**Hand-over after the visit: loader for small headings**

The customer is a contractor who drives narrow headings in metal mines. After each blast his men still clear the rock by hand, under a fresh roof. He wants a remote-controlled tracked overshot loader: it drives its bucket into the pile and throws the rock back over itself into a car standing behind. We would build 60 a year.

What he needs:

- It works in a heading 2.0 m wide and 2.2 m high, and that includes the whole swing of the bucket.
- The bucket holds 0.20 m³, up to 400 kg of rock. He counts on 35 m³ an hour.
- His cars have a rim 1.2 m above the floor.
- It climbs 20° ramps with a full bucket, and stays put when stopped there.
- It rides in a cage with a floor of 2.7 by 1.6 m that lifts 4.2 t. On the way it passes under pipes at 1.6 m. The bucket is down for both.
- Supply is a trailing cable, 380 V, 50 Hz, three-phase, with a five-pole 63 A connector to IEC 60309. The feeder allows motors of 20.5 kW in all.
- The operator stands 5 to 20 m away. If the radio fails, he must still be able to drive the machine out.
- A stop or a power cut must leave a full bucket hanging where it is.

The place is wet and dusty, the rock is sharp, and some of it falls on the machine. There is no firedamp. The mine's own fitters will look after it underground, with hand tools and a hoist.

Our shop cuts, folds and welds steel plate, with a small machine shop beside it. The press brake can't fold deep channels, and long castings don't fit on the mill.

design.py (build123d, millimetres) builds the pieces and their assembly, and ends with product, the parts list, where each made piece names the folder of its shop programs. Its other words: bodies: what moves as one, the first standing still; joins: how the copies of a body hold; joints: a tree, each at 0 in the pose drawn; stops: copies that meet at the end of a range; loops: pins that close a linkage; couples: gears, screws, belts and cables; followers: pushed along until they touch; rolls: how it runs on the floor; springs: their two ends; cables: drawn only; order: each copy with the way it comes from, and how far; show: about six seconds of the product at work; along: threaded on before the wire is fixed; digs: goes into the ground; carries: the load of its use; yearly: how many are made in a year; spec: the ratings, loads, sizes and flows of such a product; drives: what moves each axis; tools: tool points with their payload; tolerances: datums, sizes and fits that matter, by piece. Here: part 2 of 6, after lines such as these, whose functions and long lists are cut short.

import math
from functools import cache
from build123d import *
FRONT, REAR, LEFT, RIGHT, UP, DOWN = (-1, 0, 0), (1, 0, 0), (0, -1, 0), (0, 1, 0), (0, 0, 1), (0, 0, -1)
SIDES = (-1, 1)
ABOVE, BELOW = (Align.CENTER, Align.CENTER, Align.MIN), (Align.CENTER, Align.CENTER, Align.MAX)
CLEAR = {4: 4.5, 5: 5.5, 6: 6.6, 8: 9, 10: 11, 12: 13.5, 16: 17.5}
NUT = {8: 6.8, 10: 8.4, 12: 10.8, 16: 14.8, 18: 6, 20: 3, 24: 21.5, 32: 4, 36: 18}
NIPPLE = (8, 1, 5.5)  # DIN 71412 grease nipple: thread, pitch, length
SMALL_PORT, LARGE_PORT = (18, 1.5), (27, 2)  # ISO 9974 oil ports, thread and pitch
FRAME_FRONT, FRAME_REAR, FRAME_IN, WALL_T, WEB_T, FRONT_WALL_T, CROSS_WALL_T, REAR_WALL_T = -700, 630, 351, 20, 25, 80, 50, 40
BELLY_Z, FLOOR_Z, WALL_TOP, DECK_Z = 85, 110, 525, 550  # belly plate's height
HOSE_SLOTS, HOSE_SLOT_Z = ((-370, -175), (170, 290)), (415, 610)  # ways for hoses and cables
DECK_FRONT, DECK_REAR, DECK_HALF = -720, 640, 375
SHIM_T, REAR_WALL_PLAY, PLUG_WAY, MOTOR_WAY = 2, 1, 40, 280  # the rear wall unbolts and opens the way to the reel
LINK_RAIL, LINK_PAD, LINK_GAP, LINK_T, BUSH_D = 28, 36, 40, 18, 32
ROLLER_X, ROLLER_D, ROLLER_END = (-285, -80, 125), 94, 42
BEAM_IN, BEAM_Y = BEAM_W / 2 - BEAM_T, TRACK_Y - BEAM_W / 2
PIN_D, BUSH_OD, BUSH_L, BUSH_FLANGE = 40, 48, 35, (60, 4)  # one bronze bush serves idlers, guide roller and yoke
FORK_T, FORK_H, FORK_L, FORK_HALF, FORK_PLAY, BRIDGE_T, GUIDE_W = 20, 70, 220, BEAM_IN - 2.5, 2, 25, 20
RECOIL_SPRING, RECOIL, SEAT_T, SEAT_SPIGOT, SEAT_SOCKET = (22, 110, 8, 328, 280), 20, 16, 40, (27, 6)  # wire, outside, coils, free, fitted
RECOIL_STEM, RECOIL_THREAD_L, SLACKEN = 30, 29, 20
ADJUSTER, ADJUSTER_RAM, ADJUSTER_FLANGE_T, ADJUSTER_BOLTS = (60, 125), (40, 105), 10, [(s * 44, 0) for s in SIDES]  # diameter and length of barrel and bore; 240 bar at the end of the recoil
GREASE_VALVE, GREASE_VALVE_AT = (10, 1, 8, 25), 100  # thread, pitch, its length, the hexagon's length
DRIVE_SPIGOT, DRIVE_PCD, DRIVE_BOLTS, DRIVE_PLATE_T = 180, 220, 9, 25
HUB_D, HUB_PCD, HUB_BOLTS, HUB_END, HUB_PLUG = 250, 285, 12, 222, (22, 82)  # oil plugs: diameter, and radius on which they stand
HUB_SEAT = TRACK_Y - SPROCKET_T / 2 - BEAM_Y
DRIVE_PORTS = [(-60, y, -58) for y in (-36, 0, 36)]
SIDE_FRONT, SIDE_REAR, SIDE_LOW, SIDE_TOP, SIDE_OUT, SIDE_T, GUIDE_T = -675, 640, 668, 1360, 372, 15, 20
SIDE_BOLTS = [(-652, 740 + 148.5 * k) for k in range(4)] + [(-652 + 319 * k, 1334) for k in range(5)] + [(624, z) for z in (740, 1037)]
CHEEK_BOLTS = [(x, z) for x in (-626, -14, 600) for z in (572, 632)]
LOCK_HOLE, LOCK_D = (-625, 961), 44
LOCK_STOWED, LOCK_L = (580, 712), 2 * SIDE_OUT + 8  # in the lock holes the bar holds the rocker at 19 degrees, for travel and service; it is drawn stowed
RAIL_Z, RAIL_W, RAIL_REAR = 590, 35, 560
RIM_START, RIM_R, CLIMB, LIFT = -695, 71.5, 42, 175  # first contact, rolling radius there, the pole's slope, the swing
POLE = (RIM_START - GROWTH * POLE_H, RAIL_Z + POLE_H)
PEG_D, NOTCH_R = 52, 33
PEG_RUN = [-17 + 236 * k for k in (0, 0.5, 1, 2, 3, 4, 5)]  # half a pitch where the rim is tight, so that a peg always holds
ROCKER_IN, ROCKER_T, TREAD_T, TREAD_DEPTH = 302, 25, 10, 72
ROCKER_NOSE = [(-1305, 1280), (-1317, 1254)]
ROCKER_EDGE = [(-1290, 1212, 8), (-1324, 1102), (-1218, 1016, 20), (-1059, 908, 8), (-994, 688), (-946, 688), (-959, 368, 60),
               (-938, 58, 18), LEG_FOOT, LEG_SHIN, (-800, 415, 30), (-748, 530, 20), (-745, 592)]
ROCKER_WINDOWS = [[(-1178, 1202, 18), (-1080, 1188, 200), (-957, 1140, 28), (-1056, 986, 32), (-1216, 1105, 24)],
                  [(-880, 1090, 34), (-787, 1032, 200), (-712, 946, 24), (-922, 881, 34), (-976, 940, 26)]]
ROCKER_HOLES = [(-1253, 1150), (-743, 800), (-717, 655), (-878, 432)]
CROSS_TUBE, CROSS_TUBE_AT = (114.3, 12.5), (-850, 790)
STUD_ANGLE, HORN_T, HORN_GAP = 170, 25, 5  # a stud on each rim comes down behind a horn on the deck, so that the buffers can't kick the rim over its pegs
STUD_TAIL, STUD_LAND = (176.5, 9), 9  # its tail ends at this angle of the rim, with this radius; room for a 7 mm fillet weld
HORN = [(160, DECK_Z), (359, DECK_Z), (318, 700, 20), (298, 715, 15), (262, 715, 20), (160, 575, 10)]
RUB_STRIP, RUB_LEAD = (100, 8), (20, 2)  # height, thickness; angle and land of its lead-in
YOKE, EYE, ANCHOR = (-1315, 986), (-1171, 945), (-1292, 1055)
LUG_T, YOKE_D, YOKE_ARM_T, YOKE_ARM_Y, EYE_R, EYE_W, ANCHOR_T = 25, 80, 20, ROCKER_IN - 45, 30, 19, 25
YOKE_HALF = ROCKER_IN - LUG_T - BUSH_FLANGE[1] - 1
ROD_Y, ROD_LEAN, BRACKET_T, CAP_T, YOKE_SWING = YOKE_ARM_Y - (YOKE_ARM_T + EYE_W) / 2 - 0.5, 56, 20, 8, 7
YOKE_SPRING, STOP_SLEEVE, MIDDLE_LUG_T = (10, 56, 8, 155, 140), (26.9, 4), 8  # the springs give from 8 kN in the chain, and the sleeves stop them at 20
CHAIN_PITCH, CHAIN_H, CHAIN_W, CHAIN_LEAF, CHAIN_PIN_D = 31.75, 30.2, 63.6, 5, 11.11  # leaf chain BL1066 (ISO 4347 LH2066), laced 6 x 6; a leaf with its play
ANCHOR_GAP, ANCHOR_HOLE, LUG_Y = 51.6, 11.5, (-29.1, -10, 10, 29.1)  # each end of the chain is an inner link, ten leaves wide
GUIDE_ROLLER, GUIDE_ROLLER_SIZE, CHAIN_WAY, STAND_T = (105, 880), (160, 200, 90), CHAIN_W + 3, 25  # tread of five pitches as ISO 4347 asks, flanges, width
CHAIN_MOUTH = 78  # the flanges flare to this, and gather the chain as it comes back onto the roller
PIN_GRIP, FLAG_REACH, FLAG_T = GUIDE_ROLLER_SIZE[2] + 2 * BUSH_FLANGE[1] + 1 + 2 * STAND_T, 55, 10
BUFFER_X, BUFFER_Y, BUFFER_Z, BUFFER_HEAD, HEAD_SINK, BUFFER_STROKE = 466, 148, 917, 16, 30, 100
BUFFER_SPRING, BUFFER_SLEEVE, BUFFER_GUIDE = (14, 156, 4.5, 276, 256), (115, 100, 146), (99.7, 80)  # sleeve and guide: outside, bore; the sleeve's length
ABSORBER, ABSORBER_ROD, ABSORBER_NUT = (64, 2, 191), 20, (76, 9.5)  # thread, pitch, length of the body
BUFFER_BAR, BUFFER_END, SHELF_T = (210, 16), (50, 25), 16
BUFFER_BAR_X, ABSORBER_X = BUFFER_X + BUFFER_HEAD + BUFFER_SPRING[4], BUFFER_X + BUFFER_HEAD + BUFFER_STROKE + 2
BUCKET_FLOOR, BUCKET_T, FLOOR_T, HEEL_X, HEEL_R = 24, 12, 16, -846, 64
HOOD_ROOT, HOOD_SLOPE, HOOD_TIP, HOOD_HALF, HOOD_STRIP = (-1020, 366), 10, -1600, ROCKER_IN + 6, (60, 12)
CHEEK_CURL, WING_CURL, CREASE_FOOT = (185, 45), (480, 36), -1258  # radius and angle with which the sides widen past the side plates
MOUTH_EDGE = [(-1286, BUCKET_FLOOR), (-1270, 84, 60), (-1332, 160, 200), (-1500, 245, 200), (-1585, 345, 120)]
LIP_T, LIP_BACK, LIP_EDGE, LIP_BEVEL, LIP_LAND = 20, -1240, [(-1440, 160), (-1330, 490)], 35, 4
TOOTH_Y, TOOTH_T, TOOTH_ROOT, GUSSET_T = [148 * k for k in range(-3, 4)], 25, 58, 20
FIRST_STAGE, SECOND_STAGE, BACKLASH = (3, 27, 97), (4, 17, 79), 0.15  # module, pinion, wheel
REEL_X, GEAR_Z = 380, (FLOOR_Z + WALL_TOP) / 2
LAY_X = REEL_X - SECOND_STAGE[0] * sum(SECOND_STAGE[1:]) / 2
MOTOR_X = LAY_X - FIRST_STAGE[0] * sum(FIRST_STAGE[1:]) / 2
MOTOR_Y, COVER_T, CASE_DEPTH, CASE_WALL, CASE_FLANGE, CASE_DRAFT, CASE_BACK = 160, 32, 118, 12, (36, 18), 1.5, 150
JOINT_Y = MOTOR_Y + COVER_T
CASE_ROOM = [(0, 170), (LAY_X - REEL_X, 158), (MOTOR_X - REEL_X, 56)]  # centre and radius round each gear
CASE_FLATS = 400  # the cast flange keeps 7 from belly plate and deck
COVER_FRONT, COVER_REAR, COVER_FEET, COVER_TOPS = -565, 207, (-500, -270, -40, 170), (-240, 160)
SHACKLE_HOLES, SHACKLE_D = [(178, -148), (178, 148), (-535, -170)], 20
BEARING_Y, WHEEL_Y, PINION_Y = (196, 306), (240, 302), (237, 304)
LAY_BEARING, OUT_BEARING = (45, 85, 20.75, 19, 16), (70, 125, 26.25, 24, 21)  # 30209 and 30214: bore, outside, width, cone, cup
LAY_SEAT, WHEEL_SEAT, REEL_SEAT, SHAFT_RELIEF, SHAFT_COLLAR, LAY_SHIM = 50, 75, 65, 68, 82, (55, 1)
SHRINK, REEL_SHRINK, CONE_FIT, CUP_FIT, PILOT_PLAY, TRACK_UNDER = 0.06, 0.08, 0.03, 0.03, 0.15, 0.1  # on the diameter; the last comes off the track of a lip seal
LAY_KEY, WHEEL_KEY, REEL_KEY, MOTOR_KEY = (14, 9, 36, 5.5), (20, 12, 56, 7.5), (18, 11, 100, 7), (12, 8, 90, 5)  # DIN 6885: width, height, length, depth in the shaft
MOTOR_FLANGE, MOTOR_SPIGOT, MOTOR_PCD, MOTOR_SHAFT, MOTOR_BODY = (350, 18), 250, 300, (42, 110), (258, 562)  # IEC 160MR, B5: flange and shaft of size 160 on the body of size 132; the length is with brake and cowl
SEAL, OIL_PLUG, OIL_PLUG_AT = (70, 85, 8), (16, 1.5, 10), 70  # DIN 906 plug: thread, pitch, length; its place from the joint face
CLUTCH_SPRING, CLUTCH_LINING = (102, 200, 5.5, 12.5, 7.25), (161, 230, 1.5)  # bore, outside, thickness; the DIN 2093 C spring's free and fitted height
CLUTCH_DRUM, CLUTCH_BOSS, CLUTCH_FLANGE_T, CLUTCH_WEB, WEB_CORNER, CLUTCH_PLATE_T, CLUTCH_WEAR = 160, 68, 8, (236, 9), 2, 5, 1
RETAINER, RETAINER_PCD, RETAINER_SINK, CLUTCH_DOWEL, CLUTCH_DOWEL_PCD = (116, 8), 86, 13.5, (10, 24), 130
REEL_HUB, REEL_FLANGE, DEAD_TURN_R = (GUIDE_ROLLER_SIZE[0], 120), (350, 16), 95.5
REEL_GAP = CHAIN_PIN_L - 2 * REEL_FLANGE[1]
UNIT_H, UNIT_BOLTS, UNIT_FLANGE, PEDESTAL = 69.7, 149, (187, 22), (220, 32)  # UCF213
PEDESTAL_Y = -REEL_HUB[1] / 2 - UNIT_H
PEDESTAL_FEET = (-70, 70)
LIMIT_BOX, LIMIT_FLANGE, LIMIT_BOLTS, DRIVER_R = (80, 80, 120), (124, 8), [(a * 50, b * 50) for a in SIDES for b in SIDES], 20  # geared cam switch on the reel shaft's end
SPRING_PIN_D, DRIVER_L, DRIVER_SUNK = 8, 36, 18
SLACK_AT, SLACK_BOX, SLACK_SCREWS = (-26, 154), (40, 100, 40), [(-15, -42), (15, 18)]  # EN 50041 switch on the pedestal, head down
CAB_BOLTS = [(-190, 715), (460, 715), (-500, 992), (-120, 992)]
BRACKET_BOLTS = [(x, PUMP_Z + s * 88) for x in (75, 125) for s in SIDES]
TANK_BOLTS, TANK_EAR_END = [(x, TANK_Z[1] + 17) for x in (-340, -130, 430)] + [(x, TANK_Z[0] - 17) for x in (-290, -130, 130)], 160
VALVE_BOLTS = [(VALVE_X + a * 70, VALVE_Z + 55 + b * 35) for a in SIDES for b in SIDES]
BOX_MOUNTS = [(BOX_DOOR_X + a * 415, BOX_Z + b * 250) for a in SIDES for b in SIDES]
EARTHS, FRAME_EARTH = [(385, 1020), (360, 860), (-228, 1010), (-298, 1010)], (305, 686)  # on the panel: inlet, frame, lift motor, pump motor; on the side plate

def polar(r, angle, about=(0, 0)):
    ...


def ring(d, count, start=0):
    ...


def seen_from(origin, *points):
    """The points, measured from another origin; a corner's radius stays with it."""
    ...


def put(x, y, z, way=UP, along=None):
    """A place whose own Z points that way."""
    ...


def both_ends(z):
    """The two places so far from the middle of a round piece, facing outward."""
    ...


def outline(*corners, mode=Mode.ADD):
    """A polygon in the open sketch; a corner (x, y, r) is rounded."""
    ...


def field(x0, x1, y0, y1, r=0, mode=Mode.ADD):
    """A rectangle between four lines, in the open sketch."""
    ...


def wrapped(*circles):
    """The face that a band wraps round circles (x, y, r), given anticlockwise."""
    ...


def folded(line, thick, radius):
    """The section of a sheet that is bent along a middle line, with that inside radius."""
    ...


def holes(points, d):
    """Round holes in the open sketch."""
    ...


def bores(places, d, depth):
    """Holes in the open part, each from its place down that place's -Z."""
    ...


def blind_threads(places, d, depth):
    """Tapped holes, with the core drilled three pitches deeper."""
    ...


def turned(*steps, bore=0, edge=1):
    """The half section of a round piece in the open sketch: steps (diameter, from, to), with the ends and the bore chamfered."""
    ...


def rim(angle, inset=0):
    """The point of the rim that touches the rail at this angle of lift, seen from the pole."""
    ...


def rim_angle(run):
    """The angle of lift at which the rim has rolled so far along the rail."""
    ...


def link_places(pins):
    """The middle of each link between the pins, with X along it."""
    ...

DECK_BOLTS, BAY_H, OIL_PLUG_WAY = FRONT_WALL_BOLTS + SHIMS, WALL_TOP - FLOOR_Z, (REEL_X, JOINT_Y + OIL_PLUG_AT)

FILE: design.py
def make_recoil_rod():
    """From the bridge's front face. The spring is squeezed in a press until the M24 nut seats on the stem; the shoulder ends the recoil."""
    with BuildPart() as rod:
        with BuildSketch(Plane.XZ):
            turned((24, -RECOIL_THREAD_L, -5), (20, -5, 0), (RECOIL_STEM, 0, BRIDGE_T + RECOIL), (PIN_D, BRIDGE_T + RECOIL, BRIDGE_T + RECOIL_SPRING[4] - SEAT_SPIGOT), edge=2)
        revolve(axis=Axis.Z)
    return rod.part


def make_spring_seat():
    with BuildPart() as seat:
        with BuildSketch(Plane.XZ):
            turned((RECOIL_SPRING[1] - 2 * RECOIL_SPRING[0] - 2, -SEAT_SPIGOT, 0), (RECOIL_SPRING[1], 0, SEAT_T))
        revolve(axis=Axis.Z)
        bores([Pos(0, 0, SEAT_T)], *SEAT_SOCKET)  # takes the tip of the adjuster's ram, and lets the cage follow the fork
    return seat.part


VALVE_SEAT = put(ADJUSTER[0] / 2 - 1.5, 0, GREASE_VALVE_AT, REAR)


def make_adjuster_cylinder():
    """From its flange's front face; the flange bears on the bulkhead."""
    with BuildPart() as cylinder:
        with BuildSketch(Plane.XZ):
            turned((ADJUSTER[0], 0, ADJUSTER[1]))
        revolve(axis=Axis.Z)
        with BuildSketch():
            add(wrapped((*ADJUSTER_BOLTS[1], 12), (0, 0, 37), (*ADJUSTER_BOLTS[0], 12), (0, 0, 37)))
            holes(ADJUSTER_BOLTS, 10)
        extrude(amount=ADJUSTER_FLANGE_T)
        bores([put(0, 0, 0, DOWN)], *ADJUSTER_RAM)
        bores([VALVE_SEAT * Pos(0, 0, 2)], 20, 2)
        bores([VALVE_SEAT], GREASE_VALVE[0], ADJUSTER[0] / 2)
    return cylinder.part


def make_adjuster_ram():
    d, length = ADJUSTER_RAM
    with BuildPart() as ram:
        with BuildSketch(Plane.XZ):
            turned((SEAT_SOCKET[0] - 0.3, -SLACKEN - SEAT_SOCKET[1], 1 - SLACKEN), (d - 0.05, 1 - SLACKEN, length - SLACKEN))
        revolve(axis=Axis.Z)
    return ram.part


def make_grease_valve():
    """Grease through its nipple tightens the track; one turn of its hexagon lets the grease out."""
    d, pitch, length, height = GREASE_VALVE
    with BuildPart() as valve:
        hexagon(d, height)
        shank(d, length)
        add(Pos(0, 0, height) * make_grease_nipple())
    return valve.part


def coil(wire, outside, coils, free, fitted):
    with BuildPart() as spring:
        Cylinder(outside / 2, fitted, align=ABOVE)
        Cylinder(outside / 2 - wire, fitted, align=ABOVE, mode=Mode.SUBTRACT)
    return spring.part


def make_recoil_spring():
    return coil(*RECOIL_SPRING)


def make_track_roller_axle():
    with BuildPart() as axle:
        with BuildSketch(Plane.XZ):
            turned((ROLLER_END, -BEAM_IN + 0.1, -54), (30, -54, 54), (ROLLER_END, 54, BEAM_IN - 0.1))
        revolve(axis=Axis.Z)
        bores([put(0, 0, s * BEAM_IN, (0, 0, s)) for s in SIDES], 12, 25)
    return axle.part


def make_track_roller():
    with BuildPart() as roller:
        with BuildSketch(Plane.XZ):
            tread = LINK_GAP / 2 + LINK_T + 0.3
            turned((120, -53.5, -tread), (ROLLER_D, -tread, tread), (120, tread, 53.5), bore=30.1, edge=2)
        revolve(axis=Axis.Z)
    return roller.part


def make_travel_motor():
    """The fixed half of the travel drive: piston motor, brake, counterbalance valve and spindle."""
    with BuildPart() as motor:
        with BuildSketch(Plane.XZ):
            turned((170, -35, -DRIVE_PLATE_T), (DRIVE_SPIGOT - 0.05, -DRIVE_PLATE_T, 0), (250, 0, 22), (200, 22, HUB_SEAT - 21), (120, HUB_SEAT - 21, 170), (150, 170, 200))
        revolve(axis=Axis.Z)
        with BuildSketch(Plane.XY.offset(-35)):
            RectangleRounded(120, 124, 10)
        extrude(amount=-58)
        bores([Pos(x, y, 22) for x, y in ring(DRIVE_PCD, DRIVE_BOLTS)], 12, 22)
        bores([put(*port, FRONT) for port in DRIVE_PORTS], SMALL_PORT[0], 14)
    return motor.part


def make_travel_hub():
    """The turning half: planetary reducer in its drum, with the sprocket's flange."""
    with BuildPart() as hub:
        with BuildSketch(Plane.XZ):
            back = HUB_SEAT - 20.5
            outline((60.05, back), (157, back), (157, HUB_SEAT), (HUB_D / 2 - 0.05, HUB_SEAT), (HUB_D / 2 - 0.05, HUB_END, 8), (0, HUB_END),
                    (0, 200.3), (75.5, 200.3), (75.5, 169.7), (60.05, 169.7))
        revolve(axis=Axis.Z)
        bores([Pos(x, y, HUB_SEAT) for x, y in ring(HUB_PCD, HUB_BOLTS)], 12, 21)
        plugs = [polar(HUB_PLUG[1], angle) for angle in (0, 90)]  # level and drain
        bores([Pos(x, y, HUB_END) for x, y in plugs], HUB_PLUG[0], 1.5)
        with BuildSketch(Plane.XY.offset(HUB_END)):
            with Locations(*plugs):
                RegularPolygon(4, 6, major_radius=False)
        extrude(amount=-8, mode=Mode.SUBTRACT)
    return hub.part


# ---------------------------------------------------------------- Deck and side plates

def make_deck():
    with BuildPart() as deck:
        with BuildSketch():
            field(DECK_FRONT, DECK_REAR, -DECK_HALF, DECK_HALF, 8)
            for (x0, x1), s in ((slot, s) for slot in HOSE_SLOTS for s in SIDES):
                field(x0, x1, s * (FRAME_IN - 8), s * (DECK_HALF + 30), 12, Mode.SUBTRACT)
            field(REEL_X - 205, REEL_X + 60, -40, 40, 20, Mode.SUBTRACT)  # the chain's way to the reel
            holes(DECK_BOLTS, 18)
            holes([OIL_PLUG_WAY], PLUG_WAY)
        extrude(amount=DECK_Z - WALL_TOP)
    return deck.part


RAIL_FRONT = RIM_START + PEG_RUN[0] - 20


def make_rail():
    with BuildPart() as rail:
        with BuildSketch():
            field(RAIL_FRONT, RAIL_REAR, DECK_Z - RAIL_Z, 0)
            holes([(RIM_START + run, 0) for run in PEG_RUN], PEG_D)
        extrude(amount=RAIL_W)
    return rail.part


def make_rail_peg():
    with BuildPart() as peg:
        with BuildSketch(Plane.XZ):
            turned((PEG_D, 0, RAIL_W), edge=2)
        revolve(axis=Axis.Z)
    return peg.part


def make_catch_horn():
    with BuildPart() as horn:
        with BuildSketch():
            outline(*HORN)
        extrude(amount=HORN_T)
    return horn.part


def make_rub_strip():
    """Guides the rim at the guide plate's foot, where that plate's lean counts least; above it the rocker has 10 a side.
    Chosen from 5 to 10 thick after welding, to leave 2; only the middle size is drawn and made."""
    height, thick = RUB_STRIP
    with BuildPart() as strip:
        with BuildSketch():
            field(0, RAIL_REAR - SIDE_FRONT - 20, -height / 2, height / 2)
        extrude(amount=thick)
        with Locations(Pos(0, 0, RUB_LEAD[1]) * Rot(0, -RUB_LEAD[0], 0)):
            Box(10 * thick, 2 * height, 2 * thick, align=ABOVE, mode=Mode.SUBTRACT)
    return strip.part


def make_lock_bar():
    with BuildPart() as bar:
        with BuildSketch(Plane.XZ):
            turned((PIN_D, -LOCK_L, FLAG_T + 6), edge=3)
        revolve(axis=Axis.Z)
    return bar.part


def make_deck_cheek():
    with BuildPart() as cheek:
        with BuildSketch():
            field(SIDE_FRONT, SIDE_REAR, DECK_Z, SIDE_LOW)
            for x0, x1 in HOSE_SLOTS:
                field(x0, x1, *HOSE_SLOT_Z, 20, Mode.SUBTRACT)
            holes(CHEEK_BOLTS, CLEAR[16])
        extrude(amount=SIDE_T)
    return cheek.part


BUFFER_BOLTS = [(SIDE_REAR - BUFFER_END[0] / 2, BUFFER_Z + 70 * k) for k in (-1, 0, 1)]
LOCK_BOLTS = [(x, z + FLAG_REACH) for x, z in (LOCK_HOLE, LOCK_STOWED)]


def make_guide_plate():
    """Carries the side plate, the buffers and the rub strip.
    Its foot is bevelled by hand, welded through to the deck and dressed flush."""
    with BuildPart() as plate:
        with BuildSketch():
            outline((SIDE_FRONT, DECK_Z), (SIDE_REAR, DECK_Z), (SIDE_REAR, SIDE_TOP, 6), (SIDE_FRONT, SIDE_TOP, 6))
            holes(VALVE_BOLTS + BOX_MOUNTS, 32)  # room for bolt heads
            holes(LOCK_BOLTS, GUIDE_T)
            holes(SIDE_BOLTS + CHEEK_BOLTS, 16)
            holes(BUFFER_BOLTS, CLEAR[16])
            holes([LOCK_HOLE, LOCK_STOWED], LOCK_D)
        extrude(amount=GUIDE_T)
    return plate.part


def side_plate(clear, tapped):
    """tapped gives the places for each thread."""
    with BuildPart() as plate:
        with BuildSketch():
            outline((SIDE_FRONT, SIDE_LOW), (SIDE_REAR, SIDE_LOW), (SIDE_REAR, SIDE_TOP, 6), (SIDE_FRONT, SIDE_TOP, 6))
            holes(SIDE_BOLTS + BUFFER_BOLTS, CLEAR[16])
            holes([LOCK_HOLE, LOCK_STOWED], LOCK_D)
            holes(clear, CLEAR[12])
            for d, points in tapped.items():
                holes(points, d)
        extrude(amount=SIDE_T)
    return plate.part


def make_left_side_plate():
    return side_plate(VALVE_BOLTS, {12: CAB_BOLTS + TANK_BOLTS + BRACKET_BOLTS})


def make_right_side_plate():
    return side_plate(BOX_MOUNTS, {6: [FRAME_EARTH], 12: LOCK_BOLTS})


def make_roller_stand():
    with BuildPart() as stand:
        with BuildSketch():
            foot = DECK_Z - GUIDE_ROLLER[1]
            add(wrapped((0, 0, 55), (-130, foot + 4, 4), (130, foot + 4, 4)))
            holes([(0, 0)], PIN_D + 0.3)
            holes([(0, -FLAG_REACH)], 12)
        extrude(amount=STAND_T)
    return stand.part


def make_guide_roller():
    tread, flange, half, groove, mouth = *GUIDE_ROLLER_SIZE[:2], GUIDE_ROLLER_SIZE[2] / 2, CHAIN_WAY / 2, CHAIN_MOUTH / 2
    with BuildPart() as roller:
        with BuildSketch(Plane.XZ):
            turned((flange, -half, -mouth), (tread, -groove, groove), (flange, mouth, half), bore=BUSH_OD)
        revolve(axis=Axis.Z)
    return roller.part


BUFFER_BAR_HALF = SIDE_OUT - SIDE_T - GUIDE_T


def make_buffer_bar():
    with BuildPart() as bar:
        with BuildSketch():
            SlotCenterToCenter(2 * BUFFER_Y, BUFFER_BAR[0])
            holes([(s * BUFFER_Y, 0) for s in SIDES], ABSORBER[0] + 1)
        extrude(amount=BUFFER_BAR[1])
    return bar.part


def make_buffer_shelf():
    """One above the springs and one below carry the blow from the bar to the side plates."""
    half = [(SIDE_REAR - BUFFER_END[0], BUFFER_BAR_HALF), (SIDE_REAR, BUFFER_BAR_HALF), (BUFFER_BAR_X + BUFFER_BAR[1] + 4, BUFFER_Y + 55, 20)]
    with BuildPart() as shelf:
        with BuildSketch():
            outline(*[(x, -y, *r) for x, y, *r in half], *reversed(half))
        extrude(amount=SHELF_T)
    return shelf.part


def make_buffer_end():
    with BuildPart() as end:
        with BuildSketch():
            Rectangle(BUFFER_END[0], BUFFER_BAR[0])
            holes(seen_from(BUFFER_BOLTS[1], *BUFFER_BOLTS), 16)
        extrude(amount=BUFFER_END[1])
    return end.part


GUIDE_L = BUFFER_SPRING[4] - BUFFER_STROKE
GUIDE_VENT, VENT_HOLE = put(0, BUFFER_GUIDE[0] / 2, 14, RIGHT), 10


def make_buffer_guide():
    """Takes the side loads off the shock absorber's rod, and stops the head 2 before the piston bottoms. It is greased, and vented underneath."""
    with BuildPart() as guide:
        Cylinder(BUFFER_GUIDE[0] / 2, GUIDE_L, align=ABOVE)
        chamfer(guide.edges().group_by(Axis.Z)[-1], 1)
        Cylinder(BUFFER_GUIDE[1] / 2, GUIDE_L, align=ABOVE, mode=Mode.SUBTRACT)
        bores([GUIDE_VENT], VENT_HOLE, BUFFER_GUIDE[0] / 2)
    return guide.part


def make_buffer_sleeve():
    outside, bore, length = BUFFER_SLEEVE
    with BuildPart() as sleeve:
        Cylinder(outside / 2, length, align=ABOVE)
        Cylinder(bore / 2, length, align=ABOVE, mode=Mode.SUBTRACT)
    return sleeve.part


def make_buffer_head():
    with BuildPart() as head:
        with BuildSketch():
            Circle(BUFFER_SPRING[1] / 2)
            holes([(0, 0)], CLEAR[12])
        extrude(amount=BUFFER_HEAD)
        with Locations((0, 0, BUFFER_HEAD)):
            Cone(0, HEAD_SINK / 2, HEAD_SINK / 2, align=BELOW, mode=Mode.SUBTRACT)  # the ISO 10642 M12 lies 1.5 under the face
    return head.part


def make_buffer_spring():
    return coil(*BUFFER_SPRING)


PISTON, PISTON_AT = (36, 20), 30


def make_shock_absorber():
    with BuildPart() as body:
        with BuildSketch(Plane.XZ):
            turned((ABSORBER[0], 0, ABSORBER[2]))
        revolve(axis=Axis.Z)
        bores([put(0, 0, 0, DOWN)], ABSORBER_ROD + 0.1, PISTON_AT)
        bores([put(0, 0, PISTON_AT, DOWN)], PISTON[0] + 0.1, PISTON[1] + BUFFER_STROKE + 2)
    return body.part


ROD_TIP = put(0, 0, BUFFER_X + BUFFER_HEAD - ABSORBER_X, DOWN)


def make_absorber_rod():
    with BuildPart() as rod:
        with BuildSketch(Plane.XZ):
            turned((ABSORBER_ROD, ROD_TIP.position.Z, PISTON_AT), (PISTON[0], PISTON_AT, PISTON_AT + PISTON[1]), edge=0.5)
        revolve(axis=Axis.Z)
        bores([ROD_TIP], 12, 20)
    return rod.part


def make_absorber_nut():
    with BuildPart() as nut:
        with BuildSketch():
            Circle(ABSORBER_NUT[0] / 2)
            holes([(0, 0)], ABSORBER[0])
            with PolarLocations(ABSORBER_NUT[0] / 2, 4):
                Rectangle(5, 7, mode=Mode.SUBTRACT)
        extrude(amount=ABSORBER_NUT[1])
    return nut.part


# ---------------------------------------------------------------- Rocker, yoke and bucket

RIM_ANGLES = [-15, 15, 30, 45, 60, 84, 103, 121, 133, 145, 162, 175, 177.5]


def rim_arcs(angles, inset=0):
    """The spiral as a run of arcs, in the open line."""
    for a, b in zip(angles, angles[1:]):
        ThreePointArc(rim(a, inset), rim((a + b) / 2, inset), rim(b, inset))


def notch(sketch):
    """Cuts the pegs' notches, with rounded mouths, into the open sketch."""
    centres = [rim(rim_angle(run)) for run in PEG_RUN]
    holes(centres, 2 * NOTCH_R)
    fillet([v for v in sketch.vertices() if any(abs(math.dist((v.X, v.Y), c) - NOTCH_R) < 0.01 for c in centres[1:])
            and sum(abs(e.radius - NOTCH_R) < 0.01 for e in sketch.edges().filter_by(GeomType.CIRCLE) if e.distance_to(v) < 0.01) == 1], 8)


def make_rocker_plate():
    nose, edge = seen_from(POLE, *ROCKER_NOSE), seen_from(POLE, *ROCKER_EDGE)
    with BuildPart() as plate:
        with BuildSketch() as side:
            with BuildLine():
                rim_arcs(RIM_ANGLES)
                ThreePointArc(rim(RIM_ANGLES[-1]), *nose)
                Polyline(nose[1], *[p[:2] for p in edge], rim(RIM_ANGLES[0]))
            make_face()
            for x, y, r in (p for p in edge if len(p) > 2):
                fillet(side.vertices().sort_by_distance((x, y))[0], r)
            notch(side)
            for window in ROCKER_WINDOWS:
                outline(*seen_from(POLE, *window), mode=Mode.SUBTRACT)
            holes(seen_from(POLE, *ROCKER_HOLES), 16)
        extrude(amount=ROCKER_T)
    return plate.part


def make_rocker_tread():
    """Wear steel inside the rim, which widens the face that rolls on the rail."""
    inner = RIM_ANGLES[4:]
    with BuildPart() as tread:
        with BuildSketch() as side:
            with BuildLine():
                rim_arcs(RIM_ANGLES)
                Line(rim(inner[-1]), rim(inner[-1], TREAD_DEPTH))
                rim_arcs(inner, TREAD_DEPTH)
                Polyline(rim(inner[0], TREAD_DEPTH), (20, 12), rim(RIM_ANGLES[0]))
            make_face()
            notch(side)
        extrude(amount=TREAD_T)
    return tread.part


def make_catch_stud():
    """Its nose meets the horn, and its tail spreads the blow along the tread: fillet welds of 7, and of 3 round the nose, where the horn passes."""
    nose, (angle, tip) = rim(STUD_ANGLE, TREAD_DEPTH / 2), STUD_TAIL
    tail, last_notch = seen_from(nose, rim(angle, TREAD_DEPTH - STUD_LAND - tip), rim(rim_angle(PEG_RUN[-1])))
    with BuildPart() as stud_:
        with BuildSketch():
            add(wrapped((0, 0, PEG_D / 2), (*tail, tip)))
            holes([last_notch], 2 * (NOTCH_R + STUD_LAND))
        extrude(amount=RAIL_W)
    return stud_.part


def head_lug(hole):
    with BuildPart() as lug:
        with BuildSketch():
            add(wrapped((0, 0, 45), (42, -18, 12), (82, 45, 10), (45, 128, 10), (8, 132, 10)))
            holes([(0, 0)], hole)
        extrude(amount=LUG_T)
    return lug.part


def make_left_head_lug():
    return head_lug(PIN_D + 0.3)


def make_right_head_lug():
    """Clamped between the head pin's shoulder and its nut."""
    return head_lug(36.3)


def make_cross_tube():
    with BuildPart() as tube:
        Cylinder(CROSS_TUBE[0] / 2, 2 * ROCKER_IN)
        Cylinder(CROSS_TUBE[0] / 2 - CROSS_TUBE[1], 2 * ROCKER_IN, mode=Mode.SUBTRACT)
    return tube.part


def make_spring_bracket():
    """The yoke's spring sits on it, and the yoke's arm stops under it."""
    reach = ROCKER_IN - ROD_Y
    with BuildPart() as bracket:
        with BuildSketch():
            outline((-30, -32, 15), (reach, -32), (reach, 32), (-30, 32, 15))
            holes([(0, 0)], 21)
        extrude(amount=BRACKET_T)
    return bracket.part


HEAD_PIN_END, CENTRE_HOLE = ROCKER_IN + NUT[36] + 4, 8


def make_head_pin():
    """M36 x 1.5 at both ends; +Z is left, where the nut locks on the pin's shoulder and so leaves the yoke its end play."""
    end = HEAD_PIN_END
    with BuildPart() as pin:
        with BuildSketch(Plane.XZ):
            turned((36, -end, LUG_T - ROCKER_IN - 3), (33.5, LUG_T - ROCKER_IN - 3, LUG_T - ROCKER_IN), (PIN_D, LUG_T - ROCKER_IN, ROCKER_IN),
                   (33.5, ROCKER_IN, ROCKER_IN + 3), (36, ROCKER_IN + 3, end), edge=1.2)
        revolve(axis=Axis.Z)
        with Locations(*both_ends(end)):
            Cone(0, CENTRE_HOLE * math.tan(math.radians(30)), CENTRE_HOLE, align=BELOW, mode=Mode.SUBTRACT)
    return pin.part


YOKE_NIPPLE = put(0, -YOKE_D / 2, -80, LEFT)  # fills the tube, and so both bushes


def make_yoke_tube():
    """The seats are bored in line after arms and lugs are welded on."""
    with BuildPart() as tube:
        Cylinder(YOKE_D / 2, 2 * YOKE_HALF)
        Cylinder(BUSH_OD / 2 - 2, 2 * YOKE_HALF, mode=Mode.SUBTRACT)
        bores(both_ends(YOKE_HALF), BUSH_OD, BUSH_L + 3)
        bores([YOKE_NIPPLE], NIPPLE[0], YOKE_D / 2)
    return tube.part


def make_yoke_arm():
    eye, knee = seen_from(YOKE, EYE)[0], (100, -4)
    with BuildPart() as arm:
        with BuildSketch():
            add(wrapped((0, 0, 52), (*knee, 24)))
            add(wrapped((*knee, 22), (*eye, 20)))
            with Locations(eye):
                Circle(EYE_R)
            holes([(0, 0)], YOKE_D + 0.3)
            holes([eye], 16)
        extrude(amount=YOKE_ARM_T)
    return arm.part


def anchor_lug(foot, tip, thick):
    anchor = seen_from(YOKE, ANCHOR)[0]
    with BuildPart() as lug:
        with BuildSketch():
            add(wrapped((0, 0, foot), (*anchor, tip)))
            holes([(0, 0)], YOKE_D + 0.3)
            holes([anchor], ANCHOR_HOLE)
        extrude(amount=thick)
    return lug.part


def make_anchor_lug():
    return anchor_lug(52, 15.5, ANCHOR_T)


def make_middle_lug():
    """Two stand between the plates of the chain's last link, so that the pin is sheared in six places."""
    return anchor_lug(50, 15.5, MIDDLE_LUG_T)


def make_yoke_spring():
    return coil(*YOKE_SPRING)


def make_spring_cap():
    with BuildPart() as cap:
        with BuildSketch():
            Circle(YOKE_SPRING[1] / 2)
            holes([(0, 0)], 16.5)
        extrude(amount=CAP_T)
    return cap.part


ROD_L, SPRING_FOOT = 220, EYE_R + BRACKET_T
CAP_AT = SPRING_FOOT + YOKE_SPRING[4]


def rod_at_stop():
    """The sleeve's length from the spring's cap to the bracket when the yoke has swung to its stop, and how far the rod then leans."""
    arm, eye_hole = seen_from(YOKE, EYE)[0], polar(EYE_R + BRACKET_T / 2, ROD_LEAN, EYE)
    x, z = seen_from(polar(math.hypot(*arm), math.degrees(math.atan2(arm[1], arm[0])) - YOKE_SWING, YOKE), eye_hole)[0]
    lean = math.atan2(z, x) - math.radians(ROD_LEAN)
    return round(CAP_AT - math.hypot(x, z) - BRACKET_T / 2 / math.cos(lean) - STOP_SLEEVE[0] / 2 * math.tan(abs(lean)), 1), math.degrees(lean)


SLEEVE_L, ROD_TILT = rod_at_stop()


def make_stop_sleeve():
    with BuildPart() as sleeve:
        Cylinder(STOP_SLEEVE[0] / 2, SLEEVE_L, align=BELOW)
        Cylinder(STOP_SLEEVE[0] / 2 - STOP_SLEEVE[1], SLEEVE_L, align=BELOW, mode=Mode.SUBTRACT)
    return sleeve.part


def make_eye_bolt():
    """DIN 444 B, M16; the eye's axis is X."""
    with BuildPart() as bolt:
        Cylinder(8, ROD_L, align=ABOVE)
        Cylinder(16, EYE_W, rotation=(0, 90, 0))
        Cylinder(8.05, EYE_W, rotation=(0, 90, 0), mode=Mode.SUBTRACT)
    return bolt.part


END_LINKS, DEAD_LINKS = 7, 13
DEAD_STEP = 2 * math.degrees(math.asin(CHAIN_PITCH / 2 / DEAD_TURN_R))


def leaf_chain(pins):
    """The chain through these pins, from an inner link with an open eye; leaves that lie together are drawn as one."""
    places = link_places(pins)
    inner, outer = places[::2], places[1::2]
    with BuildPart() as chain:
        for links, first, leaves in ((outer, -6, 1), (inner, -5, 2), (outer, -3, 2), (inner, -1, 2), (outer, 1, 2), (inner, 3, 2), (outer, 5, 1)):
            with BuildSketch(Plane.XY.offset(first * CHAIN_LEAF + 0.1)):
                with Locations(*links):
                    Rectangle(CHAIN_PITCH, 0.7 * CHAIN_H)
                    with GridLocations(CHAIN_PITCH, 1, 2, 1):
                        Circle(CHAIN_H / 2)
            extrude(amount=leaves * CHAIN_LEAF - 0.2)
        with Locations(*pins[1:]):
            Cylinder(CHAIN_PIN_D / 2, CHAIN_W)
        with Locations(pins[0]):
            Cylinder(CHAIN_PIN_D / 2 + 0.02, CHAIN_W, mode=Mode.SUBTRACT)
    return chain.part


def make_chain_end():
    return leaf_chain([(CHAIN_PITCH * k, 0) for k in range(END_LINKS + 1)])


def make_chain_dead_turn():
    return leaf_chain([polar(DEAD_TURN_R, DEAD_STEP * k) for k in range(DEAD_LINKS + 1)])


def hood_z(x):
    """The height of the hood's underside."""
    return HOOD_ROOT[1] + (HOOD_ROOT[0] - x) * math.tan(math.radians(HOOD_SLOPE))

HOOD_WAY = Vector(math.cos(math.radians(HOOD_SLOPE)), 0, -math.sin(math.radians(HOOD_SLOPE)))
HOOD_PLANE = Plane((HOOD_ROOT[0], 0, HOOD_ROOT[1]), HOOD_WAY, HOOD_WAY.cross(Vector(RIGHT)))
HOOD_FRONT = (HOOD_TIP - HOOD_ROOT[0]) / HOOD_WAY.X


def cheek_plane(side):
    """The inside of the bucket's side where it starts to widen; X points forward and Z outward."""
    return Plane((HOOD_ROOT[0], side * (ROCKER_IN - BUCKET_T), HOOD_ROOT[1]), FRONT, (0, side, 0))


def wing_plane(side):
    """The same, with X square to the hood and downward."""
    return Plane(cheek_plane(side).origin, -HOOD_PLANE.z_dir, (0, side, 0))


def curl_run(curl, out):
    """How far along its plane a curled plate has come when it stands so far out."""
    radius, angle = curl[0], math.radians(curl[1])
    knee = min(out, radius * (1 - math.cos(angle)))
    return math.sqrt(2 * radius * knee - knee ** 2) + (out - knee) / math.tan(angle)


def crease(gap):
    """The side view of the seam between cheek and wing, from the hood to the floor."""
    line = []
    for out in (0, 2, 6, 12, 22, 36, 54, 72, 92):
        x = HOOD_ROOT[0] - curl_run(CHEEK_CURL, out)
        line.append((x + gap, hood_z(x + gap) - curl_run(WING_CURL, out) / HOOD_WAY.X))
    return line + [(CREASE_FOOT + gap, BUCKET_FLOOR)]


def side_view(plane, corners):
    """Corners (x, z) of the side view, cast along Y onto a plane, in that plane's coordinates."""
    o, n = plane.origin, plane.z_dir
    return [(*list(plane.to_local_coords(Vector(x, o.Y - ((x - o.X) * n.X + (z - o.Z) * n.Z) / n.Y, z)))[:2], *r) for x, z, *r in corners]


def curled(plane, curl, corners):
    """A plate that is flat up to X = 0 and is then rolled toward +Z."""
    radius, angle = curl
    with BuildPart() as plate:
        with BuildLine(Plane.XZ.offset(-700)) as section:
            bend = CenterArc((0, radius), radius, -90, angle)
            Line((-250, 0), bend @ 0)
            PolarLine(bend @ 1, 300, angle)
        with BuildSketch(mode=Mode.PRIVATE) as view:
            outline(*side_view(plane, corners))
        skin = Shell.extrude(section.wire(), (0, -1400, 0)) & extrude(view.sketch, 300, both=True, mode=Mode.PRIVATE)
        skin = Shell(skin.faces())
        add(Solid.thicken(skin, math.copysign(BUCKET_T, skin.faces()[0].normal_at().Z)))
    return plate.part


def wing_foot(side):
    """The outside of the wing's flat lower part."""
    radius, angle = WING_CURL
    return Plane(wing_plane(side).location * Pos(0, 0, radius) * Rot(0, -angle, 0) * Pos(0, 0, BUCKET_T - radius))


def make_bucket_floor():
    """Floor and back in one, drawn from the lip's back edge."""
    back, (radius, angle) = HEEL_X - LIP_BACK, CHEEK_CURL
    with BuildPart() as floor:
        with BuildSketch(Plane.XZ):
            folded([(0, -FLOOR_T / 2), (back - FLOOR_T / 2, -FLOOR_T / 2), (back - FLOOR_T / 2, hood_z(HEEL_X) - BUCKET_FLOOR)], FLOOR_T, HEEL_R)
        extrude(amount=LIP_EDGE[1][1], both=True)
        with BuildSketch():
            root = HOOD_ROOT[0] - LIP_BACK - (radius - 2 * BUCKET_T) * math.tan(math.radians(angle / 2))
            half = [(0, ROCKER_IN + root * math.tan(math.radians(angle))), (root, ROCKER_IN, radius - 2 * BUCKET_T), (back + 1, ROCKER_IN)]
            outline(*half, *[(x, -y, *r) for x, y, *r in reversed(half)])
        extrude(amount=HOOD_ROOT[1], both=True, mode=Mode.INTERSECT)
    return floor.part


def make_bucket_hood():
    with BuildPart() as hood:
        with BuildSketch():
            half = [(HOOD_FRONT, HOOD_HALF), (0, HOOD_HALF), (40, ROCKER_IN), ((HEEL_X + 10 - HOOD_ROOT[0]) / HOOD_WAY.X, ROCKER_IN)]
            outline(*half, *[(x, -y) for x, y in reversed(half)])
        extrude(amount=BUCKET_T)
    return hood.part


def make_hood_strip():
    with BuildPart() as strip:
        with BuildSketch():
            field(0, HOOD_STRIP[0], -HOOD_HALF, HOOD_HALF, 3)
        extrude(amount=HOOD_STRIP[1])
    return strip.part


def bucket_cheek(side):
    back = HEEL_X - FLOOR_T
    return curled(cheek_plane(side), CHEEK_CURL, [*crease(0.05), (back, BUCKET_FLOOR, HEEL_R + 0.5), (back, hood_z(back))])


def make_left_bucket_cheek():
    return bucket_cheek(-1)


def make_right_bucket_cheek():
    return bucket_cheek(1)


def bucket_wing(side):
    tip = HOOD_TIP + 8
    return curled(wing_plane(side), WING_CURL, [*crease(-0.05), *MOUTH_EDGE, (tip, hood_z(tip))])


def make_left_bucket_wing():
    return bucket_wing(-1)


def make_right_bucket_wing():
    return bucket_wing(1)


def make_corner_wear_plate():
    with BuildPart() as plate:
        with BuildSketch():
            outline(*side_view(wing_foot(-1), [(-1281, 42, 2), (-1262, 42, 2), (-1208, 120, 6), (-1262, 120, 6)]))
        extrude(amount=BUCKET_T)
    return plate.part


LIP_LINE = [(x - LIP_BACK, s * y) for s in SIDES for x, y in LIP_EDGE[::s]]


def lip_x(y):
    """Where the lip's edge lies."""
    (x0, y0), (x1, y1) = LIP_EDGE
    return x0 + max(abs(y) - y0, 0) * (x1 - x0) / (y1 - y0)


def make_bucket_lip():
    with BuildPart() as lip:
        with BuildSketch():
            outline(*LIP_LINE, (0, LIP_EDGE[1][1]), (0, -LIP_EDGE[1][1]))
            for y in TOOTH_Y:
                field(LIP_EDGE[0][0] - LIP_BACK - 10, lip_x(y) - LIP_BACK + TOOTH_ROOT, y - TOOTH_T / 2 - 0.1, y + TOOTH_T / 2 + 0.1, mode=Mode.SUBTRACT)
        extrude(amount=LIP_T)
        for a, b in zip(LIP_LINE, LIP_LINE[1:]):
            way = (Vector(b) - Vector(a)).normalized()
            with Locations(Plane((*a, LIP_LAND), way).location * Rot(-LIP_BEVEL, 0, 0)):
                Box(3 * LIP_EDGE[1][1], 6 * LIP_T, 2 * LIP_T, align=ABOVE, mode=Mode.SUBTRACT)
    return lip.part


def make_bucket_tooth():
    with BuildPart() as tooth:
        with BuildSketch():
            outline((-70, 0), (TOOTH_ROOT, 0), (TOOTH_ROOT, 42), (42, 62), (-16, 52), (-70, 3))
        extrude(amount=TOOTH_T)
    return tooth.part


def make_bucket_gusset():
    """Drawn along the hood's top."""
    with BuildPart() as gusset:
        with BuildSketch():
            outline((-82, 0), (150, 0), (125, 140, 10), (22, 142, 8), (-82, 4))
        extrude(amount=GUSSET_T)
    return gusset.part


# ---------------------------------------------------------------- Lift gearbox and reel

def gear_teeth(module, teeth):
    """An involute wheel of 20 degrees in the open sketch, with a tooth on +X."""
    pitch, base = module * teeth / 2, module * teeth / 2 * math.cos(math.radians(20))
    involute = lambda r: math.degrees(math.tan(math.acos(base / r)) - math.acos(base / r))
    half = lambda r: math.degrees((math.pi * module / 2 - BACKLASH) / 2 / pitch) + involute(pitch) - involute(max(r, base))
    corner, tip = 0.2 * module, pitch + module
    sunk, land = 1.25 * module - corner, 0.19 * module + BACKLASH / 2

    def root(slope):
        """Radius, and angle from the tooth's middle, of the root that the hob's corner leaves."""
        run = sunk * math.tan(math.radians(slope))
        x, y = polar(corner, slope - 90, (run, pitch - sunk))
        return math.hypot(x, y), 180 / teeth - math.degrees(math.atan2(x, y) - (run - land) / pitch)

    foot = max(root(70)[0], base)
    flank = [root(slope) for slope in (0, 25, 45, 60)] + [(r, half(r)) for r in (foot, (3 * foot + tip) / 4, (2 * foot + tip) / 3, (foot + 2 * tip) / 3, tip)]
    tooth = [(flank[0][0], 180 / teeth), *flank, (tip, 0), *[(r, -angle) for r, angle in reversed(flank)]]
    points = [polar(r, 360 * k / teeth - angle) for k in range(teeth) for r, angle in tooth]
    add(Face(Wire([Edge.make_three_point_arc(points[k - 2], points[k - 1], points[k]) for k in range(1, len(points), 2)])))


def keyway_to(d, key):
    """From the axis to the roof of a hub's keyway."""
    return d / 2 - key[3] + key[1] + 0.3


def keyed_bore(d, key, z0, z1):
    """A chamfered bore with its keyway on +X, in the open part."""
    with Locations((0, 0, z0)):
        Cylinder(d / 2, z1 - z0, align=ABOVE, mode=Mode.SUBTRACT)
        Box(keyway_to(d, key), key[0], z1 - z0, align=(Align.MIN, Align.CENTER, Align.MIN), mode=Mode.SUBTRACT)
    with Locations(put(0, 0, z0, DOWN), put(0, 0, z1, UP)):
        Cone(d / 2, d / 2 + 1, 1, align=BELOW, mode=Mode.SUBTRACT)


def key_place(d, key, z):
    """The floor of a shaft's keyseat on +X."""
    return put(d / 2 - key[3], 0, z, REAR, UP)


@cache
def make_key(width, height, length, depth):
    with BuildPart() as key:
        with BuildSketch():
            SlotOverall(length, width)
        extrude(amount=height)
    return key.part


LAY_WHEEL_Y = (BEARING_Y[0], PINION_Y[0])
PINION_HUB, PINION_L = 68, MOTOR_SHAFT[1] + 2
LAY_SHOULDER, CONE_Y, SEAL_TRACK_Y = BEARING_Y[1] - LAY_SHIM[1], BEARING_Y[0] - OUT_BEARING[3], MOTOR_Y - 6
LAY_STEPS = [(LAY_BEARING[0] + CONE_FIT, BEARING_Y[0] - LAY_BEARING[3], BEARING_Y[0] + 0.5), (LAY_SEAT + SHRINK, BEARING_Y[0] + 0.5, PINION_Y[0]), (56, PINION_Y[0], LAY_SHOULDER),
             (LAY_BEARING[0] + CONE_FIT, LAY_SHOULDER, BEARING_Y[1] + LAY_BEARING[3])]
REEL_STEPS = [(REEL_SEAT, PEDESTAL_Y - 6, -REEL_HUB[1] / 2), (REEL_SEAT + REEL_SHRINK, -REEL_HUB[1] / 2, REEL_HUB[1] / 2), (SHAFT_RELIEF, REEL_HUB[1] / 2, SEAL_TRACK_Y - 4),
              (SEAL[0] - TRACK_UNDER, SEAL_TRACK_Y, CONE_Y), (OUT_BEARING[0] + CONE_FIT, CONE_Y, BEARING_Y[0]), (SHAFT_COLLAR, BEARING_Y[0], WHEEL_Y[0]),
              (WHEEL_SEAT + REEL_SHRINK, WHEEL_Y[0], WHEEL_Y[1] - 0.5), (OUT_BEARING[0] + CONE_FIT, WHEEL_Y[1] - 0.5, BEARING_Y[1] + OUT_BEARING[3])]
DRIVER = put(DRIVER_R, 0, REEL_STEPS[0][1], DOWN)
LAY_KEYS = [(LAY_SEAT, LAY_KEY, sum(LAY_WHEEL_Y) / 2)]
REEL_KEYS = [(REEL_SEAT, REEL_KEY, 0), (WHEEL_SEAT, WHEEL_KEY, sum(WHEEL_Y) / 2)]


def make_motor_pinion():
    with BuildPart() as pinion:
        with BuildSketch(Plane.XZ):
            turned((PINION_HUB, 0, PINION_L))
        revolve(axis=Axis.Z)
        with BuildSketch(Plane.XY.offset(LAY_WHEEL_Y[0] - MOTOR_Y)):
            gear_teeth(*FIRST_STAGE[:2])
        extrude(amount=LAY_WHEEL_Y[1] - LAY_WHEEL_Y[0])
        keyed_bore(MOTOR_SHAFT[0], MOTOR_KEY, 0, PINION_L)
    return pinion.part


def make_pinion_washer():
    with BuildPart() as washer:
        with BuildSketch():
            Circle(32)
            holes([(0, 0)], CLEAR[16])
        extrude(amount=8)
    return washer.part


def make_layshaft():
    with BuildPart() as shaft:
        with BuildSketch(Plane.XZ):
            turned(*LAY_STEPS)
        revolve(axis=Axis.Z)
        with BuildSketch(Plane.XY.offset(PINION_Y[0])):
            gear_teeth(*SECOND_STAGE[:2])
        extrude(amount=PINION_Y[1] - PINION_Y[0])
        for d, key, z in LAY_KEYS:
            add(key_place(d, key, z) * make_key(*key), mode=Mode.SUBTRACT)
    return shaft.part


LAY_TEETH_Y = (LAY_WHEEL_Y[0] + 2, LAY_WHEEL_Y[1] - 1)
CLUTCH_FACE = LAY_WHEEL_Y[1] - CLUTCH_FLANGE_T
WEB_Y = (CLUTCH_FACE - CLUTCH_LINING[2] - CLUTCH_WEB[1], CLUTCH_FACE - CLUTCH_LINING[2])
LINING_Y = (WEB_Y[0] - CLUTCH_LINING[2], WEB_Y[1])
CLUTCH_PLATE_Y, DRUM_Y = LINING_Y[0] - CLUTCH_PLATE_T, LINING_Y[0] + CLUTCH_WEAR
RETAINER_Y = CLUTCH_PLATE_Y - CLUTCH_SPRING[4]
RETAINER_SCREWS, RETAINER_THREAD, CLUTCH_DOWELS = ring(RETAINER_PCD, 10, 18), 14, ring(CLUTCH_DOWEL_PCD, 3)


def make_lay_wheel():
    """Its web runs on the clutch hub's drum when the linings slip."""
    with BuildPart() as wheel:
        with BuildSketch(Plane.XY.offset(LAY_TEETH_Y[0])):
            gear_teeth(*FIRST_STAGE[::2])
            holes([(0, 0)], CLUTCH_WEB[0])
        extrude(amount=LAY_TEETH_Y[1] - LAY_TEETH_Y[0])
        with BuildSketch(Plane.XZ):
            turned((CLUTCH_WEB[0] + 4, *WEB_Y), bore=CLUTCH_DRUM, edge=0.5)
        revolve(axis=Axis.Z)
        chamfer([e for e in wheel.edges().filter_by(GeomType.CIRCLE) if abs(e.radius - CLUTCH_WEB[0] / 2) < 0.01 and WEB_Y[0] - 1 < e.arc_center.Z < WEB_Y[1] + 1], WEB_CORNER)
    return wheel.part


def make_clutch_hub():
    """Keyed and shrunk on the layshaft. The retainer seats on its pilot, which fixes the spring's force; nothing is adjusted."""
    with BuildPart() as hub:
        with BuildSketch(Plane.XZ):
            turned((CLUTCH_BOSS, LAY_WHEEL_Y[0], RETAINER_Y), (CLUTCH_SPRING[0] - 1, RETAINER_Y, DRUM_Y), (CLUTCH_DRUM - 0.1, DRUM_Y, CLUTCH_FACE), (CLUTCH_LINING[1], CLUTCH_FACE, LAY_WHEEL_Y[1]))
        revolve(axis=Axis.Z)
        keyed_bore(LAY_SEAT, LAY_KEY, *LAY_WHEEL_Y)
        blind_threads([Pos(x, y, RETAINER_Y) * Rot(180, 0, 0) for x, y in RETAINER_SCREWS], 6, RETAINER_THREAD)
        bores([Pos(x, y, LAY_WHEEL_Y[1]) for x, y in CLUTCH_DOWELS], CLUTCH_DOWEL[0], LAY_WHEEL_Y[1] - DRUM_Y)
    return hub.part


def make_clutch_plate():
    """Slides on three dowels, which turn it with the hub."""
    with BuildPart() as plate:
        with BuildSketch():
            Circle(CLUTCH_LINING[1] / 2)
            holes([(0, 0)], CLUTCH_SPRING[0])
            holes(CLUTCH_DOWELS, CLUTCH_DOWEL[0] + 0.3)
        extrude(amount=CLUTCH_PLATE_T)
    return plate.part


def make_clutch_lining():
    bore, outside, thick = CLUTCH_LINING
    with BuildPart() as lining:
        with BuildSketch():
            Circle(outside / 2)
            holes([(0, 0)], bore)
        extrude(amount=thick)
    return lining.part


def make_clutch_spring():
    """As fitted, on the flat of its curve, so that worn linings grip as new ones do."""
    bore, outside, thick, free, fitted = CLUTCH_SPRING
    with BuildPart() as spring:
        with BuildSketch(Plane.XZ):
            outline((bore / 2, 0), (outside / 2, fitted - thick), (outside / 2, fitted), (bore / 2, thick))
        revolve(axis=Axis.Z)
    return spring.part


def make_clutch_retainer():
    with BuildPart() as retainer:
        with BuildSketch():
            Circle(RETAINER[0] / 2)
            holes([(0, 0)], CLUTCH_BOSS + 0.5)
            holes(RETAINER_SCREWS, CLEAR[6])
        extrude(amount=RETAINER[1])
        with Locations(*[(x, y, RETAINER[1]) for x, y in RETAINER_SCREWS]):
            Cone(0, RETAINER_SINK / 2, RETAINER_SINK / 2, align=BELOW, mode=Mode.SUBTRACT)
    return retainer.part


def make_reel_shaft():
    """Cone and seal pass freely over the relief, and a taper leads the lip onto its track."""
    with BuildPart() as shaft:
        with BuildSketch(Plane.XZ):
            turned(*REEL_STEPS)
        revolve(axis=Axis.Z)
        for d, key, z in REEL_KEYS:
            add(key_place(d, key, z) * make_key(*key), mode=Mode.SUBTRACT)
        bores([DRIVER], SPRING_PIN_D, DRIVER_SUNK)
        with Locations(DRIVER * Pos(0, 0, -DRIVER_SUNK)):
            Cone(0, SPRING_PIN_D / 2, 0.3 * SPRING_PIN_D, align=BELOW, mode=Mode.SUBTRACT)
    return shaft.part


WHEEL_HOLES = ring(190, 6, 30)


def make_reel_wheel():
    with BuildPart() as wheel:
        with BuildSketch():
            gear_teeth(*SECOND_STAGE[::2])
            holes(WHEEL_HOLES, 25)
        extrude(amount=WHEEL_Y[1] - WHEEL_Y[0])
        keyed_bore(WHEEL_SEAT, WHEEL_KEY, 0, WHEEL_Y[1] - WHEEL_Y[0])
    return wheel.part


def make_bearing_spacer():
    """Faced to size at assembly, which sets the play of the taper bearings."""
    with BuildPart() as spacer:
        with BuildSketch(Plane.XZ):
            turned((SHAFT_COLLAR, 0, BEARING_Y[1] - WHEEL_Y[1]), bore=OUT_BEARING[0] + 0.2, edge=0.5)
        revolve(axis=Axis.Z)
    return spacer.part


def make_lay_shim():
    """Chosen from 0.3 to 1.7 thick after the stack is measured, which leaves the layshaft 0.05 to 0.1 of end play."""
    with BuildPart() as shim:
        with BuildSketch():
            Circle(LAY_SHIM[0] / 2)
            holes([(0, 0)], LAY_BEARING[0] + 0.1)
        extrude(amount=LAY_SHIM[1])
    return shim.part


def case_outline(more):
    reel, lay, motor = [(x, 0, r + more) for x, r in CASE_ROOM]
    return wrapped(reel, lay, motor, lay)


def on_flange(gear, angle):
    """A point amid the case's flange, at that angle round one of the gears."""
    x, r = CASE_ROOM[gear]
    return polar(r + 24, angle, (x, 0))


CASE_SCREWS = ([on_flange(0, 0), on_flange(2, 180)] + [on_flange(gear, s * angle) for gear, angle in ((0, 38), (0, 72), (1, 94), (1, 122), (2, 124)) for s in SIDES]
               + [(-105, s * 186) for s in SIDES])
CASE_DOWELS = [on_flange(0, 19), on_flange(1, -108)]
DOWEL_SLOT, DOWEL_LINE = 14, (Vector(CASE_DOWELS[0]) - Vector(CASE_DOWELS[1])).normalized()  # the first dowel places the case; the second clocks it, in a slot
MOTOR_BOLTS = [(x + MOTOR_X - REEL_X, y) for x, y in ring(MOTOR_PCD, 4, 45)]
CUP_SEATS = [(0, OUT_BEARING), (LAY_X - REEL_X, LAY_BEARING)]
SCREW_SINK, SPIGOT_SINK, PINION_WAY, DOWEL, DOWEL_SINK = (18, 18), 6, 94, (10, 28), 15


def cup_floor(bearing, end):
    """The floor of a bearing cup's seat, from the joint face: end 0 in the cover, 1 in the case."""
    return BEARING_Y[end] - JOINT_Y + SIDES[end] * bearing[2]


def case_room(stock=0):
    """The room round the gears; with stock, the core that forms it."""
    with BuildPart() as room:
        extrude(Pos(0, 0, -stock) * case_outline(stock * math.tan(math.radians(CASE_DRAFT))), CASE_DEPTH + stock, UP, taper=CASE_DRAFT)
        fillet(room.edges().group_by(Axis.Z)[-1], 5)
        for x, bearing in CUP_SEATS if stock else ():
            with Locations((x, 0, CASE_DEPTH)):
                Cone(bearing[1] / 2 - stock, bearing[1] / 2 - stock - 2, cup_floor(bearing, 1) - stock - CASE_DEPTH, align=ABOVE)
    return room.part


def case_block(stock=0):
    """The case's outside; with stock, as cast, with that much more on the joint face."""
    with BuildPart() as case:
        with BuildSketch(Plane.XY.offset(-stock)):
            more = stock * math.tan(math.radians(CASE_DRAFT))
            add(case_outline(CASE_FLANGE[0] + more))
            Rectangle(-2 * COVER_FRONT, CASE_FLATS + 2 * more, mode=Mode.INTERSECT)
        extrude(amount=CASE_FLANGE[1] + stock, dir=UP, taper=CASE_DRAFT)
        extrude(case_outline(CASE_WALL), CASE_DEPTH + CASE_WALL, UP, taper=CASE_DRAFT)
        fillet(case.edges().group_by(Axis.Z)[-1], 16)
        with BuildSketch(Plane.XY.offset(CASE_DEPTH + CASE_WALL)):
            SlotCenterPoint((CUP_SEATS[1][0] / 2, 0), (0, 0), OUT_BEARING[1] + 2 * CASE_WALL)  # one boss behind both bearings, hollow between them
        extrude(amount=CASE_BACK - CASE_DEPTH - CASE_WALL, taper=CASE_DRAFT)
        fillet([e for face in case.faces().filter_by(Plane.XY) for wire in face.inner_wires() for e in wire.edges()], 3)
        with BuildSketch(Plane.XY.offset(CASE_BACK)):
            field(-137, -75, -62, 62, 12)
        extrude(amount=CASE_BACK - CASE_DEPTH - CASE_WALL, dir=DOWN, taper=5, mode=Mode.SUBTRACT)
    return case.part


OIL_PLUGS = [put(0, s * (CASE_ROOM[0][1] + CASE_WALL - OIL_PLUG_AT * math.tan(math.radians(CASE_DRAFT))), OIL_PLUG_AT, (0, s, 0)) for s in SIDES]


def make_gearbox_case():
    """Holds 2 litres of oil, filled and dipped through the deck and drained through the belly plate. Its joint and the motor's flange take liquid sealant."""
    with BuildPart() as case:
        add(case_block())
        add(case_room(), mode=Mode.SUBTRACT)
        for x, bearing in CUP_SEATS:
            bores([put(x, 0, 0, DOWN)], bearing[1] - CUP_FIT, cup_floor(bearing, 1))
        bores([put(x, y, 0, DOWN) for x, y in CASE_SCREWS], 10, CASE_FLANGE[1])
        bores([put(*CASE_DOWELS[0], 0, DOWN)], DOWEL[0], DOWEL_SINK)
        with BuildSketch(Plane(CASE_DOWELS[1], DOWEL_LINE, UP)):
            SlotOverall(DOWEL_SLOT, DOWEL[0])
        extrude(amount=DOWEL_SINK, mode=Mode.SUBTRACT)
        bores([plug * Pos(0, 0, 1) for plug in OIL_PLUGS], OIL_PLUG[0], 2 * CASE_WALL)
    return case.part


def make_gearbox_cover():
    """Carries the motor on its IEC FF300 face and the case, and stands between belly plate and deck."""
    half, outside = BAY_H / 2, lambda points: [put(x, y, -COVER_T, DOWN) for x, y in points]
    with BuildPart() as cover:
        with BuildSketch():
            field(COVER_FRONT, COVER_REAR, SHIM_T - half, half)
            holes([(0, 0)], SEAL[1])
            holes([(MOTOR_X - REEL_X, 0)], PINION_WAY)
            holes(CASE_SCREWS, CLEAR[10])
            holes(SHACKLE_HOLES, SHACKLE_D)
            holes(MOTOR_BOLTS, 16)
        extrude(amount=-COVER_T)
        for x, bearing in CUP_SEATS:
            bores([Pos(x, 0, 0)], bearing[1] - CUP_FIT, -cup_floor(bearing, 0))
        bores([Pos(x, y, 0) for x, y in CASE_DOWELS], DOWEL[0], DOWEL[1] / 2)
        bores(outside([(MOTOR_X - REEL_X, 0)]), MOTOR_SPIGOT + PILOT_PLAY, SPIGOT_SINK)
        bores(outside(CASE_SCREWS), *SCREW_SINK)
        blind_threads([put(x, half, -COVER_T / 2, RIGHT) for x in COVER_FEET] + [put(x, SHIM_T - half, -COVER_T / 2, LEFT) for x in COVER_TOPS], 16, 28)
    return cover.part


PEDESTAL_EDGES = ((SHIM_T - BAY_H / 2, LEFT), (BAY_H / 2, RIGHT))
SLACK_HOLES = [(SLACK_AT[0] + x, SLACK_AT[1] + y) for x, y in SLACK_SCREWS]


def make_reel_pedestal():
    with BuildPart() as pedestal:
        with BuildSketch():
            field(-PEDESTAL[0] / 2, PEDESTAL[0] / 2, *[edge for edge, way in PEDESTAL_EDGES])
            holes([(0, 0)], 80)
            holes([(a * UNIT_BOLTS / 2, b * UNIT_BOLTS / 2) for a in SIDES for b in SIDES], 16)
        extrude(amount=-PEDESTAL[1])
        blind_threads([put(x, edge, -PEDESTAL[1] / 2, way) for x in PEDESTAL_FEET for edge, way in PEDESTAL_EDGES], 16, 28)
        blind_threads([put(x, y, -PEDESTAL[1], DOWN) for x, y in LIMIT_BOLTS], 8, 14)
        blind_threads([Pos(x, y, 0) for x, y in SLACK_HOLES], 5, 12)
    return pedestal.part


REEL_STEP = 150


def make_reel_hub():
    half = REEL_HUB[1] / 2
    with BuildPart() as hub:
        with BuildSketch(Plane.XZ):
            turned((REEL_STEP, -half, -REEL_GAP / 2), (REEL_HUB[0], -REEL_GAP / 2, REEL_GAP / 2), (REEL_STEP, REEL_GAP / 2, half))
        revolve(axis=Axis.Z)
        keyed_bore(REEL_SEAT, REEL_KEY, -half, half)
    return hub.part


def make_reel_lug():
    """Four of them stand between and beside the leaves of the chain's first link; their tails lift the next turn onto it."""
    hub, tip = REEL_HUB[0] / 2, DEAD_TURN_R + 15
    with BuildPart() as lug:
        with BuildSketch():
            outline((hub - 10, 15.5), (tip, 15.5, 14), (tip, -14, 20), polar(hub + 3, -42), polar(hub - 10, -42))
            holes([(0, 0)], 2 * hub)
            holes([(DEAD_TURN_R, 0)], ANCHOR_HOLE)
        extrude(amount=MIDDLE_LUG_T)
    return lug.part
